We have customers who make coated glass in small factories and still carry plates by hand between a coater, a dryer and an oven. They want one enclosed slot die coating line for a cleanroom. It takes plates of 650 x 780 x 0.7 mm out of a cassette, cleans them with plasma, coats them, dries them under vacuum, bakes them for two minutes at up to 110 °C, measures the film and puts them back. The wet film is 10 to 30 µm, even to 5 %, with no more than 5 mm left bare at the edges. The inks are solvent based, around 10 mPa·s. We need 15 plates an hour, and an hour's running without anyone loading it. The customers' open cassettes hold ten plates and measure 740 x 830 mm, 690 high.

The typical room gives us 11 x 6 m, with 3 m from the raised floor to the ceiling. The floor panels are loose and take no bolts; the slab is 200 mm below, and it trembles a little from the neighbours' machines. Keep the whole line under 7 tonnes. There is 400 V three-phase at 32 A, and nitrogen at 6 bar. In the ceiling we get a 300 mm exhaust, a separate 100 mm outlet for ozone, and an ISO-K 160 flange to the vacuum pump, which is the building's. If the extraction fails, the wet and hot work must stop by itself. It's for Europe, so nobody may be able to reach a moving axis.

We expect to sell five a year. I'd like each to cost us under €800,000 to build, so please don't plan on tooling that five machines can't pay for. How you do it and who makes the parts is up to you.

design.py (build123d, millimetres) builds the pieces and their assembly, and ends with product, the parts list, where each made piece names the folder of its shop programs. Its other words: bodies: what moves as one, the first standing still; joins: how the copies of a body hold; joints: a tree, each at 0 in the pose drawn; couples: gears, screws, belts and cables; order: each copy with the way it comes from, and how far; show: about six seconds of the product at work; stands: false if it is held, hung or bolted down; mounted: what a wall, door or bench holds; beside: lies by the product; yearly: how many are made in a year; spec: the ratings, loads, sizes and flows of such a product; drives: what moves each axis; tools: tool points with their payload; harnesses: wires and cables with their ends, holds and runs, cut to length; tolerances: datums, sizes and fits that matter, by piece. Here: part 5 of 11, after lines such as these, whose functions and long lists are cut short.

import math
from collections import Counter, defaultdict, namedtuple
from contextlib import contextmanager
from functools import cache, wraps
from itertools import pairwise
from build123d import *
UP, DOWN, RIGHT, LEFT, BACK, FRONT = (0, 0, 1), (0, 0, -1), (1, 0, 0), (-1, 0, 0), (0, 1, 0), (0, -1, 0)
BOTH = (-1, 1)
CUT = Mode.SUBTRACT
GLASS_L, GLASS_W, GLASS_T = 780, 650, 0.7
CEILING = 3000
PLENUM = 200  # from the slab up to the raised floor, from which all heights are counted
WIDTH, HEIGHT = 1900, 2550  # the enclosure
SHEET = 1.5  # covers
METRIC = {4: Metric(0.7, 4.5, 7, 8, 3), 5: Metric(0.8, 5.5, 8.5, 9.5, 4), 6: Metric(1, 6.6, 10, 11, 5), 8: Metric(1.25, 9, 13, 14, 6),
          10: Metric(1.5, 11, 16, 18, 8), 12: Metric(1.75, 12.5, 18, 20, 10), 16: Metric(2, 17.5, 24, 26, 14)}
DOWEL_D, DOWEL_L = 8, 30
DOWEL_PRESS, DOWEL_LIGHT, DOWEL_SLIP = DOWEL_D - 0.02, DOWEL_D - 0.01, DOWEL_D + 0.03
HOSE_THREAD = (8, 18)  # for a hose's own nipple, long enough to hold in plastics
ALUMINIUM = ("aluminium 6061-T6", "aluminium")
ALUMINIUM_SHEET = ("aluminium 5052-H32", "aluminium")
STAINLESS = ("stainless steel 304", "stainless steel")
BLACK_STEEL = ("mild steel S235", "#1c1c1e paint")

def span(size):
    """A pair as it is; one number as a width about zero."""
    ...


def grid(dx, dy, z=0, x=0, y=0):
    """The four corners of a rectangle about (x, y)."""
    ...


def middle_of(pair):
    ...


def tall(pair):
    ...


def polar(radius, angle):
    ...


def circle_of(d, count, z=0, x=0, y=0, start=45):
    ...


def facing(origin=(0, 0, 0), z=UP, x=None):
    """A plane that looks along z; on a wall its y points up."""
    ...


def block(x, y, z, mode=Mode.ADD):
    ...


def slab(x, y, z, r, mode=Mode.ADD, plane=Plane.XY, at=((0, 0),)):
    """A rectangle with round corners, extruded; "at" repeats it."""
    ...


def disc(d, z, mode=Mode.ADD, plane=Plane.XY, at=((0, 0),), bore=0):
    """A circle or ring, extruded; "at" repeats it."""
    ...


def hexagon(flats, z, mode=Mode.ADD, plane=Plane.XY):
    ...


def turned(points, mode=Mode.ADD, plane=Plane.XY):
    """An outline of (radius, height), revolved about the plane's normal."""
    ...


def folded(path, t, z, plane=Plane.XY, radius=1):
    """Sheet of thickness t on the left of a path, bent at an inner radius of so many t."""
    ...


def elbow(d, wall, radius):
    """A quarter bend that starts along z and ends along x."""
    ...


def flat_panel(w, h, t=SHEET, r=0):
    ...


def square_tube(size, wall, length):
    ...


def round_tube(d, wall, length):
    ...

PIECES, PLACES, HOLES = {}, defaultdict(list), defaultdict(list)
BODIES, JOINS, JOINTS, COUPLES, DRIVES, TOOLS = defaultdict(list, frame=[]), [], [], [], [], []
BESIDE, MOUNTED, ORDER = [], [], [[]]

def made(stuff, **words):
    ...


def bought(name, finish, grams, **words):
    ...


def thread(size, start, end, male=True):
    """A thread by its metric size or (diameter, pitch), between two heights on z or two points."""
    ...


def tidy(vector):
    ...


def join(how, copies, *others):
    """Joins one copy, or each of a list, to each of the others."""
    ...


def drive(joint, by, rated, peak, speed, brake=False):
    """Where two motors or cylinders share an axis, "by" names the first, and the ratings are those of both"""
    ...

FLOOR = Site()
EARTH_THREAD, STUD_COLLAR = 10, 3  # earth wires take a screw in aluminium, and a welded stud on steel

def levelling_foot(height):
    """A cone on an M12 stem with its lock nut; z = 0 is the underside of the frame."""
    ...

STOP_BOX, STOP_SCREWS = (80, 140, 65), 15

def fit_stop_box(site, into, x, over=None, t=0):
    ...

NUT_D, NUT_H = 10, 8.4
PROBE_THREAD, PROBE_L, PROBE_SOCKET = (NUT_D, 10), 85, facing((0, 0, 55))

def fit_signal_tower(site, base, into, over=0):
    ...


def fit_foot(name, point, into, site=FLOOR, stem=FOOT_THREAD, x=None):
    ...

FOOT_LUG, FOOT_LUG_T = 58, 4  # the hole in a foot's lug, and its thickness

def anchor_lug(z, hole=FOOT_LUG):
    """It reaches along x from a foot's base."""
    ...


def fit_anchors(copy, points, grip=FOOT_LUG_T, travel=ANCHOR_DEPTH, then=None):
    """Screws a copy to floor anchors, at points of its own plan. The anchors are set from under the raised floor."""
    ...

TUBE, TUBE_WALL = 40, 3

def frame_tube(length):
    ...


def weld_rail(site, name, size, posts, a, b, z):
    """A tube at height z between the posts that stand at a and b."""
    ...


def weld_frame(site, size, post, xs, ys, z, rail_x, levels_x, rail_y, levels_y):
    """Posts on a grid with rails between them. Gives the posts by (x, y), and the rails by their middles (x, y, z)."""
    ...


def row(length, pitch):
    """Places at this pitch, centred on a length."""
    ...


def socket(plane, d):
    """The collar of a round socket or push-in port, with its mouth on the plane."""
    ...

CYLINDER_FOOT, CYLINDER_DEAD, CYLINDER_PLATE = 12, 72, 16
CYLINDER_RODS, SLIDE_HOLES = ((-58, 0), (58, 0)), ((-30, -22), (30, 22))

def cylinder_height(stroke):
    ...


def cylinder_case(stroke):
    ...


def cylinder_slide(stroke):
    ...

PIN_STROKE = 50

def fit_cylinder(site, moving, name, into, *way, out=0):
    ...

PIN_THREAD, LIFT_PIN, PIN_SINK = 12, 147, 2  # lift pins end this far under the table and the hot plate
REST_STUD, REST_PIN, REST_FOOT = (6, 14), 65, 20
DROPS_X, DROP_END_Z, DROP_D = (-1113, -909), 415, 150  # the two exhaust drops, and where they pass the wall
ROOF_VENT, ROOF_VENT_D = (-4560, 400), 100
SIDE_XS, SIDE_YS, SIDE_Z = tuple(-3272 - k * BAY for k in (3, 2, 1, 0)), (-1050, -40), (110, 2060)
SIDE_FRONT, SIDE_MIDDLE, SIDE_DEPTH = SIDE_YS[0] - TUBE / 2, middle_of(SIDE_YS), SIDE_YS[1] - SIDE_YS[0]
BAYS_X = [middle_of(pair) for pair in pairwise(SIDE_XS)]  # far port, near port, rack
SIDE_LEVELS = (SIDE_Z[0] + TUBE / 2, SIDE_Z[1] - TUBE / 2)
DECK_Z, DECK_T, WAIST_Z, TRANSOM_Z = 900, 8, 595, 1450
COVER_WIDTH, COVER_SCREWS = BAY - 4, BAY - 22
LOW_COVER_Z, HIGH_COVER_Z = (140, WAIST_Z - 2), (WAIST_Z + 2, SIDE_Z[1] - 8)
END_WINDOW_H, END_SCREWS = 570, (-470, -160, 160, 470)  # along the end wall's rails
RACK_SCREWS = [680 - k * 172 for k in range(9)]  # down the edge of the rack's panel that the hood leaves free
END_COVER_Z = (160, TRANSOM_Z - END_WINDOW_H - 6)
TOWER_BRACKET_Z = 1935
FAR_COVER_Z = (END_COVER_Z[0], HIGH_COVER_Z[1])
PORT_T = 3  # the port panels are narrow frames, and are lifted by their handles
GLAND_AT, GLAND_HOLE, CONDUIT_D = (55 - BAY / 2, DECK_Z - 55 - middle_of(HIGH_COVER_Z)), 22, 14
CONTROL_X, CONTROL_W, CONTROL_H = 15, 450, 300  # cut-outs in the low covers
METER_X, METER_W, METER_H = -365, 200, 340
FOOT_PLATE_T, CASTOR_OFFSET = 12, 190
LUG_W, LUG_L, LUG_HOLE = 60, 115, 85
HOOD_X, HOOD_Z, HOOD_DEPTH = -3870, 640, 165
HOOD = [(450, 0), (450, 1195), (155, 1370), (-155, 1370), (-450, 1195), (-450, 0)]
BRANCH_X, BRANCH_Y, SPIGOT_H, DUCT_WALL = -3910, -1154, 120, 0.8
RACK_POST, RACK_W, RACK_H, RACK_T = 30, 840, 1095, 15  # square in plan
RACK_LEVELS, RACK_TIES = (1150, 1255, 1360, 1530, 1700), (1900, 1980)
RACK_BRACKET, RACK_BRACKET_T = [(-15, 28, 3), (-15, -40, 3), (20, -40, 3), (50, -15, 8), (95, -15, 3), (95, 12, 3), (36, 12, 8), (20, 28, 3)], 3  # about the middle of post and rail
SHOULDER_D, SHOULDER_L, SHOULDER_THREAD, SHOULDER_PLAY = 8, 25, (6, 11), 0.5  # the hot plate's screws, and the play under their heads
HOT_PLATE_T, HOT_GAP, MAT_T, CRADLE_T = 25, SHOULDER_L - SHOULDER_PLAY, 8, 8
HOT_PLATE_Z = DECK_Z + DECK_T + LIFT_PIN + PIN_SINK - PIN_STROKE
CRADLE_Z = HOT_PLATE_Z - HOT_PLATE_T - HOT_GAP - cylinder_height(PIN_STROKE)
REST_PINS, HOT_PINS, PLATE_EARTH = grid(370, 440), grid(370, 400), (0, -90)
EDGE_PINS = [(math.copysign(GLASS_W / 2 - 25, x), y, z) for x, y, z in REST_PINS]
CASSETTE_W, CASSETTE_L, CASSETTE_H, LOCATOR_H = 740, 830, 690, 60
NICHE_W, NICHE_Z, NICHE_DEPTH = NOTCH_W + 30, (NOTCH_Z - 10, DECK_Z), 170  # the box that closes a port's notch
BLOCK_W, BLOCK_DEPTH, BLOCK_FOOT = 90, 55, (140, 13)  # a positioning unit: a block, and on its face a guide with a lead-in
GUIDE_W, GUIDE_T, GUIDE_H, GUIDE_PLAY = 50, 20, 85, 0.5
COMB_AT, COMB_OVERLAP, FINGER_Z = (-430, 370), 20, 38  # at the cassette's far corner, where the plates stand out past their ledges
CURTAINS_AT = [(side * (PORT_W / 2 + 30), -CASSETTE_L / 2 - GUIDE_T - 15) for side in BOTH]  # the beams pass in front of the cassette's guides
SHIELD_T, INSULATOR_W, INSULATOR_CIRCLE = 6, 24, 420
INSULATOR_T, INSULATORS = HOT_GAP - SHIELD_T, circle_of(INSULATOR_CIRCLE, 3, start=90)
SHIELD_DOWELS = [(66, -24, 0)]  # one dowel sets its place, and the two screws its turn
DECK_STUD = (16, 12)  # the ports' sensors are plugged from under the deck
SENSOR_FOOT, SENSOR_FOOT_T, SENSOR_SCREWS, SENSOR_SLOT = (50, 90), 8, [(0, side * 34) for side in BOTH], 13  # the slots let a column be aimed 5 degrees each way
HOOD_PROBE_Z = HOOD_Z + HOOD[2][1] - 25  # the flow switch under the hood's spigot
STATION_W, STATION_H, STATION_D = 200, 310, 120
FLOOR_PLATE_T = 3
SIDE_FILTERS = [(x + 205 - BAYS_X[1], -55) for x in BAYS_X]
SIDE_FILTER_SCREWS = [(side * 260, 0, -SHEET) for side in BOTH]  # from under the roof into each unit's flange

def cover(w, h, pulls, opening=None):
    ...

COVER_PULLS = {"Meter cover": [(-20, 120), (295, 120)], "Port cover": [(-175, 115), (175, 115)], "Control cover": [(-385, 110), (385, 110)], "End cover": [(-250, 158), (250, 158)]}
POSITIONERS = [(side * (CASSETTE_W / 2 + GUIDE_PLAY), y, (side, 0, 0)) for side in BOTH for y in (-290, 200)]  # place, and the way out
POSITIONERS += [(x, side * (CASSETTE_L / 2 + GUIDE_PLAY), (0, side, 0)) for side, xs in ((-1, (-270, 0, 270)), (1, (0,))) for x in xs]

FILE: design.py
def fit_cover(site, name, into, screws, pulls=(), t=SHEET):
    """A screwed cover with its flush pulls; "into" and "screws" go in pairs."""
    sheet = site.put(name, travel=20) if name in PIECES else name
    if pulls:
        join("snap", site.put_all("Flush pull", [(*p, t) for p in pulls], travel=25), sheet)
    for member, points in zip(into, screws):
        site.screws("B5x10", [(*p, t) for p in points], UP, sheet, member, t)
    return sheet


def edge_screws(apart, *heights):
    return [[(side * apart / 2, y) for y in heights] for side in BOTH]


def fit_rack(rack, deck):
    """Four posts, tied at the top. Each level is welded to its two rails, whose brackets are screwed to the posts. Gives the levels."""
    edges, levels = span(RACK_W), []
    posts = weld_frame(rack, RACK_POST, "Rack post", edges, edges, DECK_Z + DECK_T, "Rack rail", (), "Rack rail", ())
    join("weld", deck, *posts.values())
    for number, top in enumerate(RACK_LEVELS, 1):
        z = top - RACK_T - RACK_POST / 2
        with rack.group(f"rack level {number}", UP, RACK_H):
            levels.append(rack.put("Rack level", (0, 0, top)))
            rails, brackets = rack.put_all("Rack rail", [(x, edges[0] + RACK_POST / 2, z) for x in edges], BACK, way=DOWN), {}
            join("weld", rails, levels[-1])
            for side, x, rail in zip(BOTH, edges, rails):
                for end, y in zip(BOTH, edges):
                    brackets[side, x, y] = rack.put("Rack bracket", (x + side * (RACK_POST + RACK_BRACKET_T) / 2, y, z), (-end, 0, 0), way=(side, 0, 0))
                    join("weld", brackets[side, x, y], rail)
        for (side, x, y), bracket in brackets.items():
            rack.screws("B6x12", [(x + side * (RACK_POST / 2 + RACK_BRACKET_T), y, z)], (side, 0, 0), bracket, posts[x, y], RACK_BRACKET_T)
    for z, across in zip(RACK_TIES, (edges, edges[1:])):  # the top is open toward the hood
        for x in edges:
            weld_rail(rack, "Rack rail", RACK_POST, posts, *((x, y) for y in edges), z)
        for y in across:
            weld_rail(rack, "Rack rail", RACK_POST, posts, *((x, y) for x in edges), z)
    return levels


def fit_positioners(site, deck):
    """Gives the blocks on which a port's cassette stands."""
    blocks = []
    for x, y, out in POSITIONERS:
        unit = site.at((x, y, 0), x=tidy(Vector(UP).cross(Vector(out))))
        blocks.append(unit.put("Cassette block", z=FRONT, way=UP, travel=100))
        unit.screws("M6x20", [(side * (BLOCK_FOOT[0] / 2 - 9), BLOCK_DEPTH / 2, BLOCK_FOOT[1]) for side in BOTH], UP, blocks[-1], deck, BLOCK_FOOT[1])
        guide = unit.put("Cassette guide", z=LEFT, way=UP, travel=100)
        unit.screws("M6x30", [(0, -GUIDE_T, LOCATOR_H / 2)], FRONT, guide, blocks[-1], GUIDE_T)
    return blocks


def fit_side_module():
    posts = {(x, y): FLOOR.put("Side end post" if x in SIDE_XS[::3] else "Side middle post", (x, y, SIDE_Z[0])) for x in SIDE_XS for y in SIDE_YS}

    def cross_rails(xs, z):
        return [weld_rail(FLOOR, "Side cross rail", TUBE, posts, *((x, y) for y in SIDE_YS), z) for x in xs]

    def ring(z):
        return [weld_rail(FLOOR, "Side long rail", TUBE, posts, (a, y), (b, y), z) for y in SIDE_YS for a, b in pairwise(SIDE_XS)] + cross_rails(SIDE_XS[::3], z)

    sills = ring(SIDE_LEVELS[0])
    join("weld", FLOOR.put("Earth stud", (BAYS_X[2] - 300, SIDE_YS[1] - TUBE / 2, SIDE_LEVELS[0]), FRONT), sills[5])
    bearers, decks = cross_rails(SIDE_XS, DECK_Z - TUBE / 2), []
    for name, x, pair in zip(("Port deck", "Port deck", "Rack deck"), BAYS_X, pairwise(bearers)):
        decks.append(FLOOR.put(name, (x, SIDE_MIDDLE, DECK_Z), travel=1200))
        join("weld", decks[-1], *pair)
    niches = FLOOR.put_all("Port niche", [(x, SIDE_FRONT + 1 + NICHE_DEPTH, middle_of(NICHE_Z)) for x in BAYS_X[:2]], FRONT)
    for pair in zip(niches, decks):
        join("weld", *pair)
    rack = FLOOR.at((BAYS_X[2], SIDE_MIDDLE, 0))
    cradle = rack.put("Cylinder cradle", (0, 0, CRADLE_Z), way=DOWN)
    join("weld", decks[2], cradle)
    levels = fit_rack(rack, decks[2])
    partition = FLOOR.put("Rack partition", (SIDE_XS[2] + 10, SIDE_MIDDLE, DECK_Z + DECK_T), RIGHT, way=LEFT, travel=100)
    join("weld", partition, decks[2], *(posts[SIDE_XS[2], y] for y in SIDE_YS))
    transom, top = *cross_rails(SIDE_XS[-1:], TRANSOM_Z), ring(SIDE_LEVELS[1])
    roof = FLOOR.put("Side roof", (BAYS_X[1], SIDE_MIDDLE, SIDE_Z[1]))
    bracket = FLOOR.put("Tapped lug", (SIDE_XS[0] - TUBE / 2, SIDE_YS[0], TOWER_BRACKET_Z), x=FRONT, way=LEFT)
    join("weld", roof, *top[:6])
    join("weld", bracket, posts[SIDE_XS[0], SIDE_YS[0]])
    plates = [(FLOOR.at((*place, SIDE_Z[0] - FOOT_PLATE_T), x=way), posts[place]) for place, way in zip(posts, (RIGHT, RIGHT, RIGHT, None, LEFT, None, BACK, FRONT)) if way]
    soles = [site.put("Foot plate", way=DOWN, travel=40) for site, _ in plates]
    for (site, post), sole in zip(plates, soles):
        join("weld", sole, post)
        fit_foot("Plated foot", (0, 0, 0), sole, site)
        fit_foot("Side castor", (CASTOR_OFFSET, 0, 0), sole, site)
    for foot in ("Plated foot-2", "Plated foot-6"):  # at the back
        fit_anchors(foot, [(52, -54)], FLOOR_PLATE_T)

    seats = [fit_positioners(FLOOR.at((x, SIDE_MIDDLE, DECK_Z + DECK_T)), deck) for x, deck in zip(BAYS_X[:2], decks)]
    heater = rack.joint("hot plate", "slide", (0, 0, HOT_PLATE_Z), UP, (0, PIN_STROKE)).at((0, 0, HOT_PLATE_Z))
    cylinder = fit_cylinder(rack.at((0, 0, CRADLE_Z)), heater, "Short", cradle, UP, 100, (0, -1100, 0))
    drive("hot plate", cylinder, 1500, 1870, 50)
    under = heater.at((0, 0, -HOT_PLATE_T - HOT_GAP))
    under.dowels(SHIELD_DOWELS, cylinder[1], DOWEL_L / 2, DOWEL_LIGHT)
    shield = under.put("Heat shield", travel=20, then=(0, -1100, 0))
    under.dowel_holes(SHIELD_DOWELS, shield, SHIELD_T)
    under.screws("M6x20", [(*p, SHIELD_T) for p in SLIDE_HOLES], UP, shield, cylinder[1], SHIELD_T, then=(0, -1100, 0))
    insulators = under.put_all("Insulator", [(x, y, SHIELD_T) for x, y, _ in INSULATORS], travel=30, then=(0, -1100, 0))
    with heater.group("hot plate", UP, 10, (0, -1100, 0)):
        plate = heater.put("Hot plate")
        join("glue", heater.put("Heater mat", (0, 0, -HOT_PLATE_T), way=DOWN), plate)
        heater.studs("Earth screw", [(*PLATE_EARTH, -HOT_PLATE_T)], DOWN, plate, 6, EARTH_THREAD)
    for place, insulator in zip(INSULATORS, insulators):
        rack.hole(decks[2], (*place[:2], DECK_Z), UP, 20, DECK_T)  # for the screw and its key
        under.hole(insulator, (*place[:2], HOT_GAP), DOWN, SHOULDER_D + 0.2, INSULATOR_T)
    under.studs("Shoulder screw", [(x, y, HOT_GAP) for x, y, _ in INSULATORS], DOWN, plate, *SHOULDER_THREAD, travel=300)
    TOOLS.append({"on": plate, "at": heater.point((0, 0, 0)), "payload_kg": 1.5})
    rack.studs("Lift pin", [(x, y, DECK_Z + DECK_T) for x, y, _ in HOT_PINS], UP, decks[2], 5, PIN_THREAD, RACK_LEVELS[-1] + 10 - DECK_Z, DECK_T, (0, -1100, 0))
    ceiling = rack.at((0, 0, RACK_LEVELS[0] - RACK_T), DOWN)
    ceiling.screws("B5x10", grid(RACK_W - RACK_POST - 24, RACK_W - 120, SHEET), UP, ceiling.put("Rack shield", way=BACK, travel=1100), levels[0], SHEET, then=(0, 1100, 0))
    for level, z in zip(levels, RACK_LEVELS):
        rack.studs("Rest pin", [(x, y, z) for x, y, _ in REST_PINS + EDGE_PINS], UP, level, *REST_STUD)
    for x, deck, blocks in zip(BAYS_X, decks, seats):
        site = FLOOR.at((x, SIDE_MIDDLE, DECK_Z + DECK_T))
        for name, place, way in (("Mapping comb", COMB_AT, RIGHT), *(("Light curtain", place, BACK) for place in CURTAINS_AT)):
            foot = site.at((*place, 0), x=way)
            foot.hole(deck, (0, 0, 0), DOWN, DECK_STUD[0] + 0.5, DECK_T)
            foot.put(name, travel=DECK_STUD[1] + 5)
            foot.screws("M6x20", [(*p, SENSOR_FOOT_T) for p in SENSOR_SCREWS], UP, [], deck, SENSOR_FOOT_T)
        join("rests", site.put("Cassette", (0, 0, LOCATOR_H), travel=30, then=(0, -1100, 0)), *blocks)
    for x, y in SIDE_FILTERS:
        seat = FLOOR.at((BAYS_X[1] + x, SIDE_MIDDLE + y, SIDE_Z[1] + SHEET))
        seat.screws("B5x10", SIDE_FILTER_SCREWS, DOWN, roof, seat.put("Side filter"), SHEET)
    hood_lip = fit_side_covers(posts, transom, bearers[-1])
    fit_signal_tower(FLOOR.at((SIDE_XS[0] - TUBE / 2 - LUG_HOLE, SIDE_YS[0], TOWER_BRACKET_Z + FOOT_PLATE_T)), "Blue tier", bracket)
    return hood_lip


def fit_side_covers(posts, transom, bearer):
    """Gives the lip of the hood's spigot."""
    inserts = {"Meter cover": (["Flow meters"], METER_X, METER_H, 0, UP), "Control cover": (["Control bezel", "Control face"], CONTROL_X, CONTROL_H, SHEET, DOWN)}
    for x, pair, name in zip(BAYS_X, pairwise(SIDE_XS), COVER_PULLS):
        into = [posts[edge, SIDE_YS[0]] for edge in pair]
        low, high = (FLOOR.at((x, SIDE_FRONT, middle_of(z)), FRONT) for z in (LOW_COVER_Z, HIGH_COVER_Z))
        sheet = name
        if name in inserts:
            parts, offset, h, seat, head = inserts[name]
            with low.group(name.lower()):
                sheet, unit = low.put(name), [low.copy(part, (offset, 0, seat)) for part in parts]
                low.step(unit, tidy(-Vector(head)))
                low.screws("B5x10", [(offset, side * (h / 2 + 10), SHEET - seat) for side in BOTH], head, sheet, unit[0], SHEET)
        fit_cover(low, sheet, into, edge_screws(COVER_SCREWS, -180, 180), COVER_PULLS[name])
        with high.group(f"panel over the {name.lower()}"):
            if x == BAYS_X[2]:
                sheet, hood = high.put("Rack panel"), FLOOR.at((HOOD_X, SIDE_FRONT - SHEET, HOOD_Z))
                rim = hood.put("Hood rim", way=FRONT)
                join("weld", rim, sheet)
                join("weld", hood.put("Hood front", (0, -HOOD_DEPTH, 0), FRONT), rim, sheet)
                spigot = FLOOR.put("Hood spigot", (BRANCH_X, BRANCH_Y, HOOD_Z + HOOD[2][1]))
                join("weld", spigot, rim)
                hood_lip = weld_lip("Drop lip", spigot, (BRANCH_X, BRANCH_Y, HOOD_Z + HOOD[2][1] + SPIGOT_H), UP)
                probe = FLOOR.at((BRANCH_X, SIDE_FRONT, HOOD_PROBE_Z), BACK)
                probe.hole(sheet, (0, 0, 0), DOWN, PROBE_THREAD[0] + 1, SHEET)
                join("weld", probe.put("Nut", travel=20), sheet)
                probe.put("Flow switch", (0, 0, NUT_H), travel=PROBE_L + 5)
            else:
                sheet, inner = high.put("Port panel"), 1 if x == BAYS_X[0] else -1
                join("weld", high.put_all("Port handle", [(side * 465, z - middle_of(HIGH_COVER_Z), PORT_T) for side, z in ((-1, 1930), (1, 1930), (inner, 710))]), sheet)
                join("snap", high.put("Conduit gland", (*GLAND_AT, PORT_T), travel=20), sheet)
        corners = edge_screws(COVER_SCREWS, RACK_SCREWS[0], RACK_SCREWS[-1])
        if x == BAYS_X[2]:
            fit_cover(high, sheet, into, [corners[0], edge_screws(COVER_SCREWS, *RACK_SCREWS)[1]])
        else:
            fit_cover(high, sheet, into, corners, t=PORT_T)
            offset = 80 if x == BAYS_X[0] else 5
            site = high.at((-COVER_SCREWS / 2 - offset, 1315 - middle_of(HIGH_COVER_Z), PORT_T))
            box = site.copy("Button station")
            site.step([box, site.copy("Dark keys", (0, 0, STATION_D))])
            site.screws("M5x20", [(offset, side * 143, STATION_D) for side in BOTH], UP, [box, sheet], into[0], STATION_D + PORT_T, STATION_D - 8)
    wall, into = FLOOR.at((SIDE_XS[0] - TUBE / 2, SIDE_MIDDLE, middle_of(FAR_COVER_Z)), LEFT), [posts[SIDE_XS[0], y] for y in SIDE_YS[::-1]]
    fit_cover(wall, wall.put("Far end cover", travel=140, then=(0, 2100, 0)), into, edge_screws(SIDE_DEPTH, -800, 800))
    wall, into = FLOOR.at((SIDE_XS[-1] + TUBE / 2, SIDE_MIDDLE, 0), RIGHT), [posts[SIDE_XS[-1], y] for y in SIDE_YS]
    fit_cover(wall.at((0, middle_of(END_COVER_Z), 0)), "End cover", [*into, bearer],
              [*edge_screws(SIDE_DEPTH, -305, -102, 102, 305), [(y, tall(END_COVER_Z) / 2 - 7) for y in END_SCREWS]], COVER_PULLS["End cover"])
    for side in BOTH[::-1]:
        site = wall.at((0, TRANSOM_Z + side * (END_WINDOW_H / 2 + 3), 0), x=(side, 0, 0))
        window = fit_cover(site, "End window", [*into[::side], transom], [*edge_screws(SIDE_DEPTH, 0, 250), [(y, 10 - END_WINDOW_H / 2) for y in END_SCREWS]], t=5)
    fit_stop_box(wall.at((STOP_SCREWS - SIDE_DEPTH / 2, 1260, 5), x=LEFT), into[0], STOP_SCREWS, window, 5)
    return hood_lip


# ---------------------------------------------------------------- vacuum dryer, behind the enclosure

DRYER_SIZE, DRYER_TUBE, DRYER_Z = 1330, 60, (120, 1055, 2000)  # underside, top of the lower frame, top
DRYER_X, DRYER_Y = -3570, WIDTH + 5 + DRYER_SIZE / 2
DRYER = FLOOR.at((DRYER_X, DRYER_Y, 0))
DRYER_LEG, DRYER_POST = (DRYER_SIZE - DRYER_TUBE) / 2, (DRYER_SIZE - TUBE) / 2
DRYER_LEVELS = (165, DRYER_Z[1] - DRYER_TUBE / 2)
DRYER_LOW, DRYER_HIGH = (135, 1025), (1078, 1962)  # its panels; the front is open to the robot
DRYER_PANEL_W = DRYER_SIZE / 2 - 3
PULLS_X, PULLS_Z = {-1: (-160, 160), 1: (-125, 200)}, {DRYER_LOW: 725, DRYER_HIGH: 1586}
PANEL_SCREWS = {DRYER_LOW: (-426, -142, 142, 426), DRYER_HIGH: (-415, 0, 425)}  # down both edges
KEYHOLE_D, KEYHOLE_DROP = 11, 10  # a panel lifts off over its loosened screws
CHAMBER_W, CHAMBER_L, CHAMBER_T = 830, 920, 60
ROOM_W, ROOM_L, ROOM_H = GLASS_W + 40, GLASS_L + 40, 80
BEARER_Y, SHELF_X, LID_STROKE, YOKE_T = 420, 500, 150, 25
SHELF_Z = DRYER_Z[1] - DRYER_TUBE
CHAMBER_Z = DRYER_Z[1] + CHAMBER_T
LID_RESERVE = 2  # of the stroke, so that the shut lid bears on its seal and not on the cylinders' ends
LID_LIFT, LID_T = LID_STROKE - LID_RESERVE, SHELF_Z + cylinder_height(LID_STROKE) + LID_RESERVE - CHAMBER_Z
SEAL_D, SEAL_MARGIN, EYE_MARGIN = 8, 36, 25
PIPE_D, PIPE_WALL, PIPE_BEND = 168, 3, 229
PIPE_BORE = PIPE_D - 2 * PIPE_WALL
PIPE_Y, PIPE_Z, RISER_X = -240, 325, DRYER_SIZE / 2 + 380
FLANGE_D, FLANGE_T, FLANGE_BORE, FLANGE_HOLES, FLANGE_SCREWS = 225, 16, 150, 200, 8  # ISO-F 160 to ISO 1609
GATE_T, GATE_W, GATE_BONNET, GATE_TOP, FORELINE_L = 70, 236, 290, 560, 212  # the valve stands inside the casing
GATE_X = PIPE_BEND + FORELINE_L + FLANGE_T + GATE_T / 2
BYPASS_Y, BYPASS_H = GATE_W / 2 + 25, 50
STUB_D = FLANGE_BORE + 2 * PIPE_WALL
CLAW_D, CLAW_T, RING_T = 180, 12, 4  # ISO-K 160 to ISO 1609, and its centring ring
STUB_X = GATE_X + GATE_T / 2 + FLANGE_T + FORELINE_L + 2 * CLAW_T + RING_T  # where the riser's stub starts, outside the casing
RISER_JOINT = 1546
RISER_SEAMS = (140, 445, 1055, 1370, RISER_JOINT, RISER_JOINT + 2 * CLAW_T + RING_T + FORELINE_L)
TEE_REACH, GAUGE_Z, GAUGE_D = 150, 630, 28
PIPE_STAND, PIPE_STAND_X, PIPE_STAND_Z = 510, DRYER_SIZE / 2 + 145, DRYER_Z[0] + TUBE
FLOOR_DUCT_X, FLOOR_DUCT_Y, FLOOR_CLAMPS_Y = DRYER_X + RISER_X + 330, (1780, 2900), (2040, 2640)  # from under the enclosure to the hole in the raised floor
FLOOR_DUCT_W, FLOOR_DUCT_H, FLOOR_DUCT_T = 100, 50, 2
ARCH_W, ARCH_X = 265, PIPE_Y + DRYER_SIZE / 4
ROD_LOCK = (0, -47, CYLINDER_DEAD + LID_STROKE - 9)  # the port that releases a cylinder's spring-set lock
UNION_Y, UNION_PITCH, UNION_NOTCH = 410, 36, (104, 50)  # the service unions on the lowest rail, and their notches in the panels
SIDE_PORT_X, SIDE_PORT_Y = 338, 370  # where the vent and the gauge open into the chamber's floor
VENT_L, VENT_ENDS, VENT_SPIGOT = 460, (-25, 480), (20, 15)  # the corrugated hose, its valve and its elbow; the elbow's outlet under the roof
EARTH_STRIP, ANCHOR_STEM = (170, 1128), 60
LONG_CYLINDER = "guided air cylinder 63 x 150 with rod lock, speed controls and reed switches"


@made(BLACK_STEEL)
def make_dryer_leg():
    return square_tube(DRYER_TUBE, TUBE_WALL, tall(DRYER_Z))


@made(BLACK_STEEL)
def make_dryer_rail():
    return square_tube(DRYER_TUBE, TUBE_WALL, 2 * DRYER_LEG - DRYER_TUBE)


@made(BLACK_STEEL)
def make_dryer_stud():
    return square_tube(DRYER_TUBE, TUBE_WALL, tall(DRYER_LEVELS) - DRYER_TUBE)


@made(BLACK_STEEL)
def make_cylinder_shelf():
    return flat_panel(130, 2 * BEARER_Y + DRYER_TUBE, 12)


@made(STAINLESS)
def make_dryer_post():
    return frame_tube(tall(DRYER_Z[1:]))


@made(STAINLESS)
def make_dryer_top_rail():
    return frame_tube(2 * DRYER_POST - TUBE)


@made(STAINLESS)
def make_dryer_mullion():
    return frame_tube(tall(DRYER_Z[1:]) - 4 * TUBE)


@made(STAINLESS)
def make_pipe_stand_rail():
    return frame_tube(PIPE_STAND - TUBE)


@made(STAINLESS)
def make_dryer_side_panel():
    return flat_panel(DRYER_SIZE - 4, DRYER_HIGH[1] - DRYER_LOW[0], SHEET, 6)


@made(STAINLESS)
def make_dryer_roof():
    return flat_panel(DRYER_SIZE - 20, DRYER_SIZE - 20)


def panel_pulls(panel, side):
    return [(x, PULLS_Z[panel] - middle_of(panel)) for x in PULLS_X[side]]


def panel_screws(panel, side):
    """Those of the outer edge, the inner edge, the bottom and the top."""
    x, (low, *between, high) = side * (DRYER_PANEL_W / 2 - 11), PANEL_SCREWS[panel]
    bottom = [0] if panel == DRYER_HIGH else [ARCH_X + ARCH_W / 2 + 20] if side < 0 else []
    return [(x, z) for z in PANEL_SCREWS[panel]], [(-x, z) for z in between], [(u, low) for u in (-x, *bottom)], [(u, high) for u in (-x, 0)]


def dryer_panel(panel, side):
    screws = [place for edge in panel_screws(panel, side) for place in edge]
    with BuildPart() as part:
        add(cover(DRYER_PANEL_W, tall(panel), panel_pulls(panel, side)))
        slab(METRIC[5].clear, (-KEYHOLE_DROP, 0), (0, SHEET), 0, CUT, at=screws)
        disc(KEYHOLE_D, (0, SHEET), CUT, at=[(x, y - KEYHOLE_DROP) for x, y in screws])
    return part.part


@made(STAINLESS)
def make_dryer_high_panel():
    return dryer_panel(DRYER_HIGH, -1)


@made(STAINLESS)
def make_dryer_strip_panel():
    return dryer_panel(DRYER_HIGH, 1)


def notched_panel(side):
    with BuildPart() as part:
        add(dryer_panel(DRYER_LOW, side))
        slab(UNION_NOTCH[0], 2 * UNION_NOTCH[1], (0, SHEET), 6, CUT, at=[(side * (UNION_Y - DRYER_SIZE / 4), -tall(DRYER_LOW) / 2)])
    return part.part


@bought("twin service union for tube 12, capped, on its welding plate", "stainless steel", 210, material="stainless steel 304")
def make_twin_union():
    with BuildPart() as part:
        slab(UNION_PITCH + 32, 30, (0, 3), 4)
        for side in BOTH:
            axis = facing((side * UNION_PITCH / 2, 0, 0))
            hexagon(24, (3, 10), plane=axis)
            hexagon(19, (15, 27), plane=axis)
            turned([(0, 3), (8, 3), (8, 29), (6, 31), (0, 31)], plane=axis)
    return part.part


@made(STAINLESS)
def make_dryer_low_panel():
    return notched_panel(1)


@made(STAINLESS)
def make_down_pipe():
    return round_tube(PIPE_D, PIPE_WALL, DRYER_Z[1] - FLANGE_T - PIPE_Z - PIPE_BEND)


@made(STAINLESS)
def make_foreline():
    return round_tube(PIPE_D, PIPE_WALL, FORELINE_L)


@made(STAINLESS)
def make_riser_neck():
    return round_tube(PIPE_D, PIPE_WALL, tall(RISER_SEAMS[3:]))


@made(STAINLESS)
def make_riser_top():
    return round_tube(PIPE_D, PIPE_WALL, CEILING - CLAW_T - RING_T / 2 - RISER_SEAMS[5])


@made(STAINLESS)
def make_dryer_arch_panel():
    x, z = ARCH_X, PIPE_Z - middle_of(DRYER_LOW)
    with BuildPart() as part:
        add(notched_panel(-1))
        disc(ARCH_W, (0, SHEET), CUT, at=[(x, z)])
        block((x - ARCH_W / 2, x + ARCH_W / 2), (-tall(DRYER_LOW), z), (0, SHEET), CUT)
    return part.part


def pierced_pipe(length, z, way, d):
    with BuildPart() as part:
        add(round_tube(PIPE_D, PIPE_WALL, length))
        disc(d, (0, PIPE_D), CUT, facing((0, 0, z), way))
    return part.part


@made(STAINLESS)
def make_riser_foot():
    return pierced_pipe(tall(RISER_SEAMS), PIPE_Z - RISER_SEAMS[0], LEFT, FLANGE_BORE)


@made(STAINLESS)
def make_riser_pipe():
    return pierced_pipe(tall(RISER_SEAMS[1:]), GAUGE_Z - RISER_SEAMS[1], RIGHT, GAUGE_D)


@made(STAINLESS)
def make_riser_stub():
    with BuildPart() as part:
        add(round_tube(STUB_D, PIPE_WALL, RISER_X - STUB_X))
        disc(PIPE_D, 2 * PIPE_D, CUT, Plane.XZ)
    return part.part


@bought("welding bend 168 x 3, 90 degrees, 304", "stainless steel", 4400)
def make_pipe_bend():
    with BuildPart() as part:
        elbow(PIPE_D, PIPE_WALL, PIPE_BEND)
    return part.part


@bought("welding tee 168 x 3, 304", "stainless steel", 4600)
def make_pipe_tee():
    length = tall(RISER_SEAMS[2:])
    branch = facing((0, 0, length / 2), BACK)
    with BuildPart() as part:
        disc(PIPE_D, (0, length))
        disc(PIPE_D - 6, (0, TEE_REACH), plane=branch)
        fillet([edge for edge in part.edges() if edge.geom_type not in (GeomType.LINE, GeomType.CIRCLE)], 40)
        disc(PIPE_BORE, (0, length), CUT)
        disc(PIPE_BORE - 6, (0, TEE_REACH), CUT, branch)
    return part.part


def vacuum_flange(d, t, bore=0):
    with BuildPart() as part:
        disc(d, (0, t), bore=bore)
    return part.part


@bought("weld flange ISO-F 160 with O-ring, 304", "stainless steel", 2700)
def make_bolted_flange():
    return vacuum_flange(FLANGE_D, FLANGE_T, FLANGE_BORE)


@bought("tapped blank flange ISO-F 160, 304", "stainless steel", 5000)
def make_bolted_blank():
    return vacuum_flange(FLANGE_D, FLANGE_T)


def claw_flange(bore):
    """With its half of the centring ring."""
    with BuildPart() as part:
        disc(CLAW_D, (0, CLAW_T), bore=bore)
        disc(CLAW_D - 12, (CLAW_T, CLAW_T + RING_T / 2), bore=bore)
    return part.part


@bought("weld flange ISO-K 160 with centring ring, 304", "stainless steel", 1000)
def make_claw_flange():
    return claw_flange(FLANGE_BORE)


@bought("blank flange ISO-K 160, 304", "stainless steel", 2600)
def make_claw_blank():
    return claw_flange(0)


@bought("double claw clamp ISO-K, M10", "zinc steel", 130)
def make_claw_clamp():
    grip = 2 * CLAW_T + RING_T
    with BuildPart() as part:
        block((CLAW_D / 2 - 5, CLAW_D / 2 + 27), 22, grip + 26)
        disc(CLAW_D, grip, CUT)
        hexagon(16, (grip / 2 + 13, grip / 2 + 21), plane=facing((CLAW_D / 2 + 15, 0, 0)))
    return part.part


@bought("gauge port KF 25: weld stub, blank and wing nut clamp", "stainless steel", 220)
def make_gauge_port():
    with BuildPart() as part:
        disc(GAUGE_D, (PIPE_BORE / 2 - 3, 115), bore=24)
        disc(56, (108, 124))
        block(76, 18, (109, 123))
        disc(30, (120, 124), CUT)
        block((-36, -28), (9, 44), (112, 120))
    return part.part


@bought("gate valve ISO-F 160 with soft-pump bypass valve DN 16 and its throttle, air operated, with pilot valves and position switches, 24 V 6 W", "aluminium", 17000)
def make_gate_valve():
    """The bypass draws the chamber down in about 45 s; the gate opens when the gauge reads 30 mbar."""
    upright = facing(z=BACK, x=RIGHT)
    with BuildPart() as part:
        slab(GATE_W, (-GATE_W / 2, GATE_BONNET), GATE_T, 14)
        slab(GATE_W + 20, GATE_T + 20, (GATE_BONNET - 20, GATE_BONNET + 15), 6, plane=upright)
        disc(100, (GATE_BONNET, GATE_TOP), plane=upright)
        slab(BYPASS_H, GATE_T, BYPASS_H, 0, plane=upright, at=[(BYPASS_Y, 0)])
        disc(40, (0, 120), plane=upright, at=[(BYPASS_Y, 0)])
        disc(22, (BYPASS_Y, BYPASS_Y + 50), plane=Plane.YZ)  # the throttle's knob
        disc(FLANGE_BORE, GATE_T, CUT)
    return part.part


@bought("heavy pipe clamp 156: polyamide shoe and strap on a weld plate", "#1c1c1e paint", 2400, material="stainless steel 304")
def make_pipe_shoe():
    foot = PIPE_STAND_Z - PIPE_Z
    with BuildPart() as part:
        block(210, (foot, foot + 10), (-TUBE / 2, 90))
        slab(210, (foot + 10, -65), (10, 90), 4)
        disc(STUB_D + 8, (30, 70))
        disc(STUB_D, (10, 90), CUT)
    return part.part


@made(("aluminium 5083", "aluminium"))
def make_chamber_base():
    with BuildPart() as part:
        slab(CHAMBER_W, CHAMBER_L, (-CHAMBER_T, 0), 20)
        with BuildSketch():
            RectangleRounded(ROOM_W + SEAL_MARGIN + 10, ROOM_L + SEAL_MARGIN + 10, 45)
            RectangleRounded(ROOM_W + SEAL_MARGIN - 10, ROOM_L + SEAL_MARGIN - 10, 35, mode=CUT)
        extrude(amount=-0.8 * SEAL_D, mode=CUT)
        disc(FLANGE_BORE, (-CHAMBER_T, 0), CUT, at=[(0, PIPE_Y)])
    return part.part


@bought("O-ring 980 x 8, FKM", "black rubber", 280, material="rubber FKM")
def make_lid_seal():
    with BuildPart() as part:
        with BuildSketch(mode=Mode.PRIVATE) as path:
            RectangleRounded(ROOM_W + SEAL_MARGIN, ROOM_L + SEAL_MARGIN, 40)
        with BuildSketch(Plane.XZ), Locations(((ROOM_W + SEAL_MARGIN) / 2, 0)):
            Circle(SEAL_D / 2)
        sweep(path=path.wire())
    return part.part


@made(("aluminium 5083", "aluminium"))
def make_chamber_lid():
    with BuildPart() as part:
        slab(CHAMBER_W, CHAMBER_L, (0, LID_T), 20)
        slab(ROOM_W, ROOM_L, (0, ROOM_H), 22, CUT)
    return part.part


@made(ALUMINIUM)
def make_lid_yoke():
    return flat_panel(2 * SHELF_X + 80, 160, YOKE_T, 10)


@bought(LONG_CYLINDER, "aluminium", 5600)
def make_long_cylinder_case():
    _, y, z = ROD_LOCK
    with BuildPart() as part:
        add(cylinder_case(LID_STROKE))
        block(70, (y, y + 10), (z - 9, z + 9))
        disc(4, (-8, 0), CUT, facing(ROD_LOCK, FRONT))
    return part.part


@bought(LONG_CYLINDER, "steel", 2900)
def make_long_cylinder_slide():
    return cylinder_slide(LID_STROKE)


@bought("corrugated stainless vent hose DN 40 with its nitrogen valve, 24 V 3 W", "stainless steel", 1500)
def make_vent_hose():
    axis, (valve, outlet) = facing((0, 0, 42), BACK), VENT_ENDS
    ribs = [(r, x + dx) for x in range(0, VENT_L - 16, 16) for r, dx in ((20, 0), (26, 4), (26, 8), (20, 12))]
    with BuildPart() as part:
        turned([(0, 0), *ribs, (20, VENT_L), (0, VENT_L)], plane=axis)
        slab(60, 50, (0, 110), 6, at=[(0, y) for y in VENT_ENDS])
        disc(VENT_SPIGOT[0], (-VENT_SPIGOT[1], 0), at=[(0, outlet)])
        disc(36, (valve - 10, outlet + 10), CUT, axis)
        disc(4, (0, axis.origin.Z), CUT, at=[(-8, valve)])
        disc(6.5, (-VENT_SPIGOT[1], axis.origin.Z), CUT, at=[(0, outlet)])
    return part.part


@bought("Pirani and piezo vacuum transmitter, 1 Pa to 1.3 bar, M16 with O-ring, cable outlet, 24 V 2 W", "#2b3f66 paint", 170, threads=[thread(16, 0, -12)])
def make_vacuum_gauge():
    with BuildPart() as part:
        disc(16, (-12, 0))
        hexagon(24, (0, 14))
        disc(38, (14, 85))
        socket(facing((27, 0, 68), RIGHT), 8)
        disc(8, (-12, 30), CUT)
    return part.part


@bought("weld-on earthing strip with five studs, 304", "stainless steel", 60)
def make_earthing_strip():
    with BuildPart() as part:
        slab(130, 24, (0, SHEET), 2)
        disc(10, (SHEET, 9), at=[(x, 0) for x in row(100, 25)], bore=4)
    return part.part


@bought("levelling foot M12 x 160 with anchor lug", "stainless steel", 330, threads=[thread(12, 0, ANCHOR_STEM)])
def make_anchored_foot():
    high = PIPE_STAND_Z - TUBE - FOOT_PLATE_T
    with BuildPart() as part:
        add(levelling_foot(high))
        disc(12, (0, ANCHOR_STEM))
        anchor_lug(-high)
    return part.part


@made(ALUMINIUM_SHEET)
def make_floor_duct():
    """It covers the gas and drain hoses, which go down through the raised floor under its shut end."""
    w, h, t, length = FLOOR_DUCT_W / 2, FLOOR_DUCT_H, FLOOR_DUCT_T, tall(FLOOR_DUCT_Y)
    with BuildPart() as part:
        folded([(w, 0), (w, h), (-w, h), (-w, 0)], t, (0, 3 * t - length), Plane.XZ)
        folded([(length, 0), (length, h), (length - 4 * t, h)], t, FLOOR_DUCT_W - 5 * t, Plane.YZ)
    return part.part


@bought("floor clamp for duct 100: strap on two anchor studs", "stainless steel", 200)
def make_floor_clamp():
    with BuildPart() as part:
        block(150, 50, (FLOOR_DUCT_H, FLOOR_DUCT_H + 3))
        disc(8, (-PLENUM, 62), at=[(side * 62, 0) for side in BOTH])  # down to the slab
        disc(13, (53, 59), at=[(side * 62, 0) for side in BOTH])
    return part.part


def fit_claws(site, *flanges):
    for angle in range(30, 390, 60):
        way = (*polar(1, angle + 90), 0)
        join("clamp", site.put("Claw clamp", (0, 0, CLAW_T + RING_T / 2), x=way, way=way, travel=30), *flanges)


def fit_claw_joint(site, pipe, mate):
    """An ISO-K flange on a pipe's end, its mate and six claws. Gives the mate."""
    flange = site.put("Claw flange")
    join("weld", flange, pipe)
    other = site.put(mate, (0, 0, 2 * CLAW_T + RING_T), DOWN, way=UP)
    fit_claws(site, flange, other)
    return other


def flange_screws(site, flange, into, travel=None):
    for point in circle_of(FLANGE_HOLES, FLANGE_SCREWS, FLANGE_T, start=180 / FLANGE_SCREWS):
        site.screws("M10x30", [point], UP, flange, into, FLANGE_T, travel=travel)


def side_port(side):
    """A mouth in the chamber's right side: the gauge's toward the front, the vent's toward the back."""
    return CHAMBER_W / 2, side * SIDE_PORT_Y, -CHAMBER_T / 2

def fit_pumping_line():
    """From the chamber's floor to the ceiling. Gives the chamber."""
    line = DRYER.at((0, PIPE_Y, 0))
    inlet, outlet = (line.at((GATE_X + side * GATE_T / 2, 0, PIPE_Z), (side, 0, 0)) for side in BOTH)
    mouth = line.at((0, 0, DRYER_Z[1]), DOWN)
    with line.group("foreline", LEFT, 345, (0, 0, DRYER_Z[2])):
        parts = [mouth.put("Bolted flange"), mouth.put("Down pipe", (0, 0, FLANGE_T)), line.put("Pipe bend", (0, 0, PIPE_Z + PIPE_BEND), DOWN, RIGHT),
                 line.put("Foreline", (PIPE_BEND, 0, PIPE_Z), RIGHT), inlet.put("Bolted flange", way=DOWN)]
        for pair in pairwise(parts):
            join("weld", *pair)
    chamber = DRYER.put("Chamber base", (0, 0, CHAMBER_Z), travel=1000)
    flange_screws(mouth, parts[0], chamber, travel=150)
    gate = line.put("Gate valve", (GATE_X, 0, PIPE_Z), RIGHT)
    flange_screws(inlet, parts[-1], gate)

    stand, reach = line.at((PIPE_STAND_X + (PIPE_STAND - TUBE) / 2, 0, PIPE_STAND_Z - TUBE / 2)), (PIPE_STAND - TUBE) / 2
    with stand.group("pipe stand", RIGHT):
        rails = [stand.at(x=way).put("Pipe stand rail", (-reach, -PIPE_STAND / 2, 0), BACK, way=UP) for way in (RIGHT, BACK, LEFT, FRONT)]  # each butts against the next
        join("weld", rails[::2], *rails[1::2])
        for x, y, z in grid(2 * reach - 110, PIPE_STAND, -TUBE / 2 - FOOT_PLATE_T):
            site = stand.at((x, y, z), x=(math.copysign(1, y), 0, 0))
            lug = site.put("Tapped lug", way=DOWN)
            join("weld", lug, rails[3 if y > 0 else 1])
            fit_foot("Anchored foot", (x, y - math.copysign(LUG_HOLE, y), z), lug, stand, ANCHOR_STEM, (-math.copysign(1, x), 0, 0))
    coupling = outlet.at((0, 0, FLANGE_T + FORELINE_L))
    with outlet.group("outlet pipe"):
        spool = [outlet.put("Bolted flange"), outlet.put("Foreline", (0, 0, FLANGE_T)), coupling.put("Claw flange")]
        join("weld", spool[1], *spool[::2])
    flange_screws(outlet, spool[0], gate)

    riser = line.at((RISER_X, 0, 0))
    with riser.group("riser", RIGHT, 20, (0, 0, 100)):
        sole = riser.at((0, 0, RISER_SEAMS[0] - FLANGE_T))
        pipes = [sole.put("Bolted flange"), *(riser.put(name, (0, 0, z)) for name, z in zip(("Riser foot", "Riser pipe", "Pipe tee", "Riser neck"), RISER_SEAMS))]
        stub, shoe = riser.put("Riser stub", (0, 0, PIPE_Z), LEFT), line.put("Pipe shoe", (PIPE_STAND_X, 0, PIPE_Z), RIGHT, way=LEFT)
        flange = line.put("Claw flange", (STUB_X, 0, PIPE_Z), LEFT)
        join("clamp", shoe, stub)
        for pair in (*pairwise(pipes), (stub, pipes[1]), (stub, flange), (riser.put("Gauge port", (0, 0, GAUGE_Z), RIGHT), pipes[2])):
            join("weld", *pair)
        flange_screws(sole, pipes[0], sole.put("Bolted blank", z=DOWN))
        fit_claw_joint(riser.at((0, TEE_REACH, middle_of(RISER_SEAMS[2:4])), BACK, UP), pipes[3], "Claw blank")
        upper = fit_claw_joint(riser.at((0, 0, RISER_SEAMS[4])), pipes[4], "Claw flange")
        heights = {"Foreline": RISER_SEAMS[4] + 2 * CLAW_T + RING_T, "Riser top": RISER_SEAMS[5], "Claw flange": CEILING - CLAW_T - RING_T / 2}  # the last takes the pump's line
        for pair in pairwise([upper, *(riser.put(name, (0, 0, z)) for name, z in heights.items())]):
            join("weld", *pair)
    fit_claws(coupling, spool[2], flange)
    join("weld", shoe, rails[0])
    return chamber


def fit_dryer():
    legs, posts = (-DRYER_LEG, DRYER_LEG), (-DRYER_POST, DRYER_POST)
    low = weld_frame(DRYER, DRYER_TUBE, "Dryer leg", legs, legs, DRYER_Z[0], "Dryer rail", DRYER_LEVELS[:1], "Dryer rail", DRYER_LEVELS)
    for y, drop in zip(legs, (DRYER_TUBE, 0)):  # the front rail lies lower, under the robot's forearm
        weld_rail(DRYER, "Dryer rail", DRYER_TUBE, low, *((x, y) for x in legs), DRYER_LEVELS[1] - drop)
    stud = DRYER.put("Dryer stud", (DRYER_LEG, 0, DRYER_LEVELS[0] + DRYER_TUBE / 2), way=RIGHT)
    join("weld", stud, *(low[DRYER_LEG, 0, z] for z in DRYER_LEVELS))
    join("weld", DRYER.put_all("Twin union", [(DRYER_SIZE / 2, side * UNION_Y, DRYER_LEVELS[0] - 7) for side in BOTH], RIGHT, travel=50), low[DRYER_LEG, 0, DRYER_LEVELS[0]])
    bearers = DRYER.put_all("Dryer rail", [(DRYER_TUBE / 2 - DRYER_LEG, side * BEARER_Y, DRYER_LEVELS[1]) for side in BOTH], RIGHT, way=UP)
    shelves = DRYER.put_all("Cylinder shelf", [(side * SHELF_X, 0, SHELF_Z) for side in BOTH], DOWN)
    join("weld", bearers, *shelves, *(low[x, 0, DRYER_LEVELS[1]] for x in legs))
    corners = grid(2 * DRYER_LEG, 2 * DRYER_LEG, DRYER_Z[0] - FOOT_PLATE_T)
    soles = [DRYER.put("Tapped lug", (x, y - math.copysign(LUG_HOLE, y), z), x=(-math.copysign(1, y), 0, 0), way=DOWN, travel=40) for x, y, z in corners]
    top_z = DRYER_Z[2] - TUBE / 2
    high = weld_frame(DRYER, TUBE, "Dryer post", posts, posts, DRYER_Z[1], "Dryer top rail", [top_z], "Dryer top rail", [top_z])
    weld_rail(DRYER, "Dryer top rail", TUBE, high, (DRYER_POST, -DRYER_POST), (DRYER_POST, DRYER_POST), DRYER_Z[1] + TUBE / 2)
    battens = DRYER.put_all("Dryer top rail", [(DRYER_POST, TUBE / 2 - DRYER_POST, z) for z in (DRYER_Z[1] + 1.5 * TUBE, top_z - TUBE)], BACK, way=RIGHT)  # behind the panels
    mullion = DRYER.put("Dryer mullion", (DRYER_POST, 0, DRYER_Z[1] + 2 * TUBE), way=RIGHT)
    join("weld", battens, mullion, *(high[DRYER_POST, y] for y in posts))
    for (x, y, z), sole in zip(corners, soles):
        join("weld", low[x, y], sole, high[math.copysign(DRYER_POST, x), math.copysign(DRYER_POST, y)])  # MAG, dressed flush under the panels
        fit_foot("Anchored foot", (x, y, z), sole, DRYER, ANCHOR_STEM, (-x, -y, 0))

    table = DRYER.at((0, 0, CHAMBER_Z))
    chamber = fit_pumping_line()
    for bearer, side in zip(bearers, BOTH):
        DRYER.screws("M10x30", [(end * 350, side * BEARER_Y, SHELF_Z) for end in BOTH], DOWN, bearer, chamber, DRYER_TUBE, DRYER_TUBE - TUBE_WALL)
    join("rests", table.put("Lid seal", (0, 0, -0.4 * SEAL_D)), chamber)
    table.studs("Rest pin", REST_PINS, UP, chamber, *REST_STUD)
    for side, d, past in zip(BOTH, (16, HOSE_THREAD[0]), (8, 3)):
        table.hole(chamber, side_port(side), LEFT, round(d - METRIC[d].pitch, 1), CHAMBER_W / 2 - SIDE_PORT_X + past, d, HOSE_THREAD[1])
        table.hole(chamber, (SIDE_PORT_X, side * SIDE_PORT_Y, 0), DOWN, 10, CHAMBER_T / 2)
    table.put("Vacuum gauge", side_port(-1), RIGHT, travel=30)
    moving = table.joint("dryer lid", "slide", (0, 0, LID_T), UP, (0, LID_LIFT))
    seats = [DRYER.at((side * SHELF_X, 0, SHELF_Z), x=(0, side, 0)) for side in BOTH]
    cylinders = [fit_cylinder(seat, moving, "Long", shelf, out=LID_RESERVE) for seat, shelf in zip(seats, shelves)]
    lid, yoke = moving.put("Chamber lid", travel=1000), moving.put("Lid yoke", (0, 0, LID_T))
    for heavy, z in ((chamber, 0), (lid, LID_T)):
        table.tap(heavy, grid(CHAMBER_W - 2 * EYE_MARGIN, CHAMBER_L - 2 * EYE_MARGIN, z), DOWN, 12, 21)  # for eye bolts
    moving.screws("M12x60", [(side * 380, 0, LID_T + YOKE_T) for side in BOTH], UP, yoke, lid, YOKE_T)
    for seat, (_, slide) in zip(seats, cylinders):
        seat.at(body=moving.body).screws("M8x25", [(*p, cylinder_height(LID_STROKE) + LID_RESERVE + YOKE_T) for p in SLIDE_HOLES], UP, yoke, slide, YOKE_T, 13.5)
    drive("dryer lid", cylinders[0], 3000, 3740, 60, brake=True)  # both cylinders; the brake is their rod locks

    roof = DRYER.put("Dryer roof", (0, 0, DRYER_Z[2]))
    join("weld", roof, *(high[0, y, top_z] for y in posts))
    vent = DRYER.at((DRYER_SIZE / 2 - 100, SIDE_PORT_Y - VENT_ENDS[1], DRYER_Z[2] + SHEET))
    for y, d in zip(VENT_ENDS, (40, VENT_SPIGOT[0] + 0.4)):
        vent.hole(roof, (0, y, 0), DOWN, d, SHEET)
    vent.screws("B5x10", [(-23, VENT_ENDS[0] + 17, -SHEET)], DOWN, roof, vent.put("Vent hose"), SHEET, travel=120, then=(400, 0, 0))
    for side in BOTH:
        for name, panel, into in (("Dryer low panel" if side > 0 else "Dryer arch panel", DRYER_LOW, [low[DRYER_LEG, side * DRYER_LEG], stud, *(low[DRYER_LEG, 0, z] for z in DRYER_LEVELS)]),
                                  ("Dryer strip panel" if side > 0 else "Dryer high panel", DRYER_HIGH, [high[DRYER_POST, side * DRYER_POST], mullion, *battens])):
            site = DRYER.at((DRYER_SIZE / 2, side * DRYER_SIZE / 4, middle_of(panel)), RIGHT)
            if name == "Dryer strip panel":
                with site.group("panel with earthing strip", travel=20):
                    name = site.put(name)
                    join("weld", site.put("Earthing strip", (EARTH_STRIP[0] - DRYER_SIZE / 4, EARTH_STRIP[1] - middle_of(panel), SHEET)), name)
            fit_cover(site, name, into, panel_screws(panel, side), panel_pulls(panel, side))
    for out in (LEFT, BACK):
        site = DRYER.at((*(DRYER_SIZE / 2 * v for v in out[:2]), middle_of((DRYER_LOW[0], DRYER_HIGH[1]))), out)
        spots = [(side, z) for side in BOTH for z in (-780, 880)]
        into = [(low if z < 0 else high)[tuple((DRYER_LEG if z < 0 else DRYER_POST) * v for v in (out[0] - side * out[1], out[1] + side * out[0]))] for side, z in spots]
        fit_cover(site, "Dryer side panel", into, [[(side * DRYER_POST, z)] for side, z in spots])


def fit_floor_duct():
    """Once the dryer stands: the anchors at its far end and round its pipe stand."""
    for number in (1, 2, 5, 6, 7, 8):
        fit_anchors(f"Anchored foot-{number}", [(FOOT_LUG, 0)])
    duct = FLOOR.put("Floor duct", (FLOOR_DUCT_X, FLOOR_DUCT_Y[0], 0), travel=FLOOR_DUCT_H, then=(0, 300, 0))
    clamps = FLOOR.put_all("Floor clamp", [(FLOOR_DUCT_X, y, 0) for y in FLOOR_CLAMPS_Y])
    for clamp, y in zip(clamps, FLOOR_CLAMPS_Y):
        FLOOR.screws("B5x10", [(FLOOR_DUCT_X, y, FLOOR_DUCT_H + 3)], UP, clamp, duct, 3)  # keeps the duct from sliding
    MOUNTED.extend(clamps)


# ---------------------------------------------------------------- exhaust

DUCT = ("stainless steel 304", "matt stainless steel")
HEADER_Y, HEADER_Z = -525, 2580
HEADER = FLOOR.at((0, HEADER_Y, HEADER_Z))
HEADER_D, WIDE_D, WIDE_BEND = 200, 300, 250
HEADER_JOINTS = (-750, -2780, -3220, -3660, -3810, -5690)  # from the cap to the bend
HANGERS_X = (-1320, -2850, -4320, -5140)
DROP_Y, DAMPER_L, DROP_TOP = -125, 160, 500
DROP_STUB = DROP_Y - DROP_D - HEADER_Y
BRANCH_STUB = HEADER_Y - BRANCH_Y - SPIGOT_H - DAMPER_L - DROP_D
VENT_STUB = 190
REDUCER_L, COLLAR = HEADER_JOINTS[3] - HEADER_JOINTS[4], 15
REDUCER = [(HEADER_D / 2, 0), (HEADER_D / 2, COLLAR), (WIDE_D / 2, REDUCER_L - COLLAR), (WIDE_D / 2, REDUCER_L)]
REDUCER_BORE, REDUCER_LIP = 190, 1.6  # spinning leaves an inward rim
BAND_W, BAND_T = {ROOF_VENT_D: 18, DROP_D: 18, HEADER_D: 24, WIDE_D: 24}, 0.7
DROP_OUTLETS = [(HEADER_JOINTS[0] - x, LEFT, DROP_D - 2 * DUCT_WALL) for x in DROPS_X]  # place along the pipe, direction, diameter
WIDE_OUTLETS = [(HEADER_JOINTS[4] - x, way, d - 2 * DUCT_WALL) for x, way, d in ((BRANCH_X, RIGHT, DROP_D), (ROOF_VENT[0], BACK, ROOF_VENT_D))]
TEES = {"Drop header": [("Drop stub", x, BACK, DROP_STUB, DROP_D, DOWN) for x in DROPS_X],  # stub, place, direction, length, diameter, side of the bands' lugs
        "Wide header": [("Branch stub", BRANCH_X, FRONT, BRANCH_STUB, DROP_D, RIGHT), ("Vent stub", ROOF_VENT[0], UP, VENT_STUB, ROOF_VENT_D, UP)]}
PROBE_BRACKET_W, PROBE_BRACKET_T = 36, 10
DAMPER = "duct damper 150 with lever and clamping knob"


def mantle(d, length, cuts):
    """The round face of a cylinder, less what other cylinders take: (plane, diameter, reach) each."""
    with BuildPart() as core:
        disc(d, (0, length))
        for plane, size, reach in cuts:
            disc(size, reach, CUT, plane)
    return core.faces().filter_by(GeomType.CYLINDER).sort_by(SortBy.AREA)[-1]


def header_pipe(d, start, end, outlets):
    """Cut in the flat, so its edges stand square to the sheet."""
    outside = mantle(d, start - end, [(facing((0, 0, z), way), size, (0, d)) for z, way, size in outlets])
    with BuildPart() as part:
        thicken(outside, -DUCT_WALL)
    return part.part


def saddle_stub(d, on, length):
    """From the axis of the header, which runs along x."""
    inside = mantle(d - 2 * DUCT_WALL, length, [(Plane.YZ, on, 2 * d)])
    with BuildPart() as part:
        thicken(inside, DUCT_WALL)
    return part.part


@made(DUCT)
def make_drop_header():
    return header_pipe(HEADER_D, *HEADER_JOINTS[:2], DROP_OUTLETS)


@made(DUCT)
def make_wide_header():
    return header_pipe(WIDE_D, *HEADER_JOINTS[4:], WIDE_OUTLETS)


@made(DUCT)
def make_drop_stub():
    return saddle_stub(DROP_D, HEADER_D, DROP_STUB)


@made(DUCT)
def make_branch_stub():
    return saddle_stub(DROP_D, WIDE_D, BRANCH_STUB)


@made(DUCT)
def make_vent_stub():
    return saddle_stub(ROOF_VENT_D, WIDE_D, VENT_STUB)
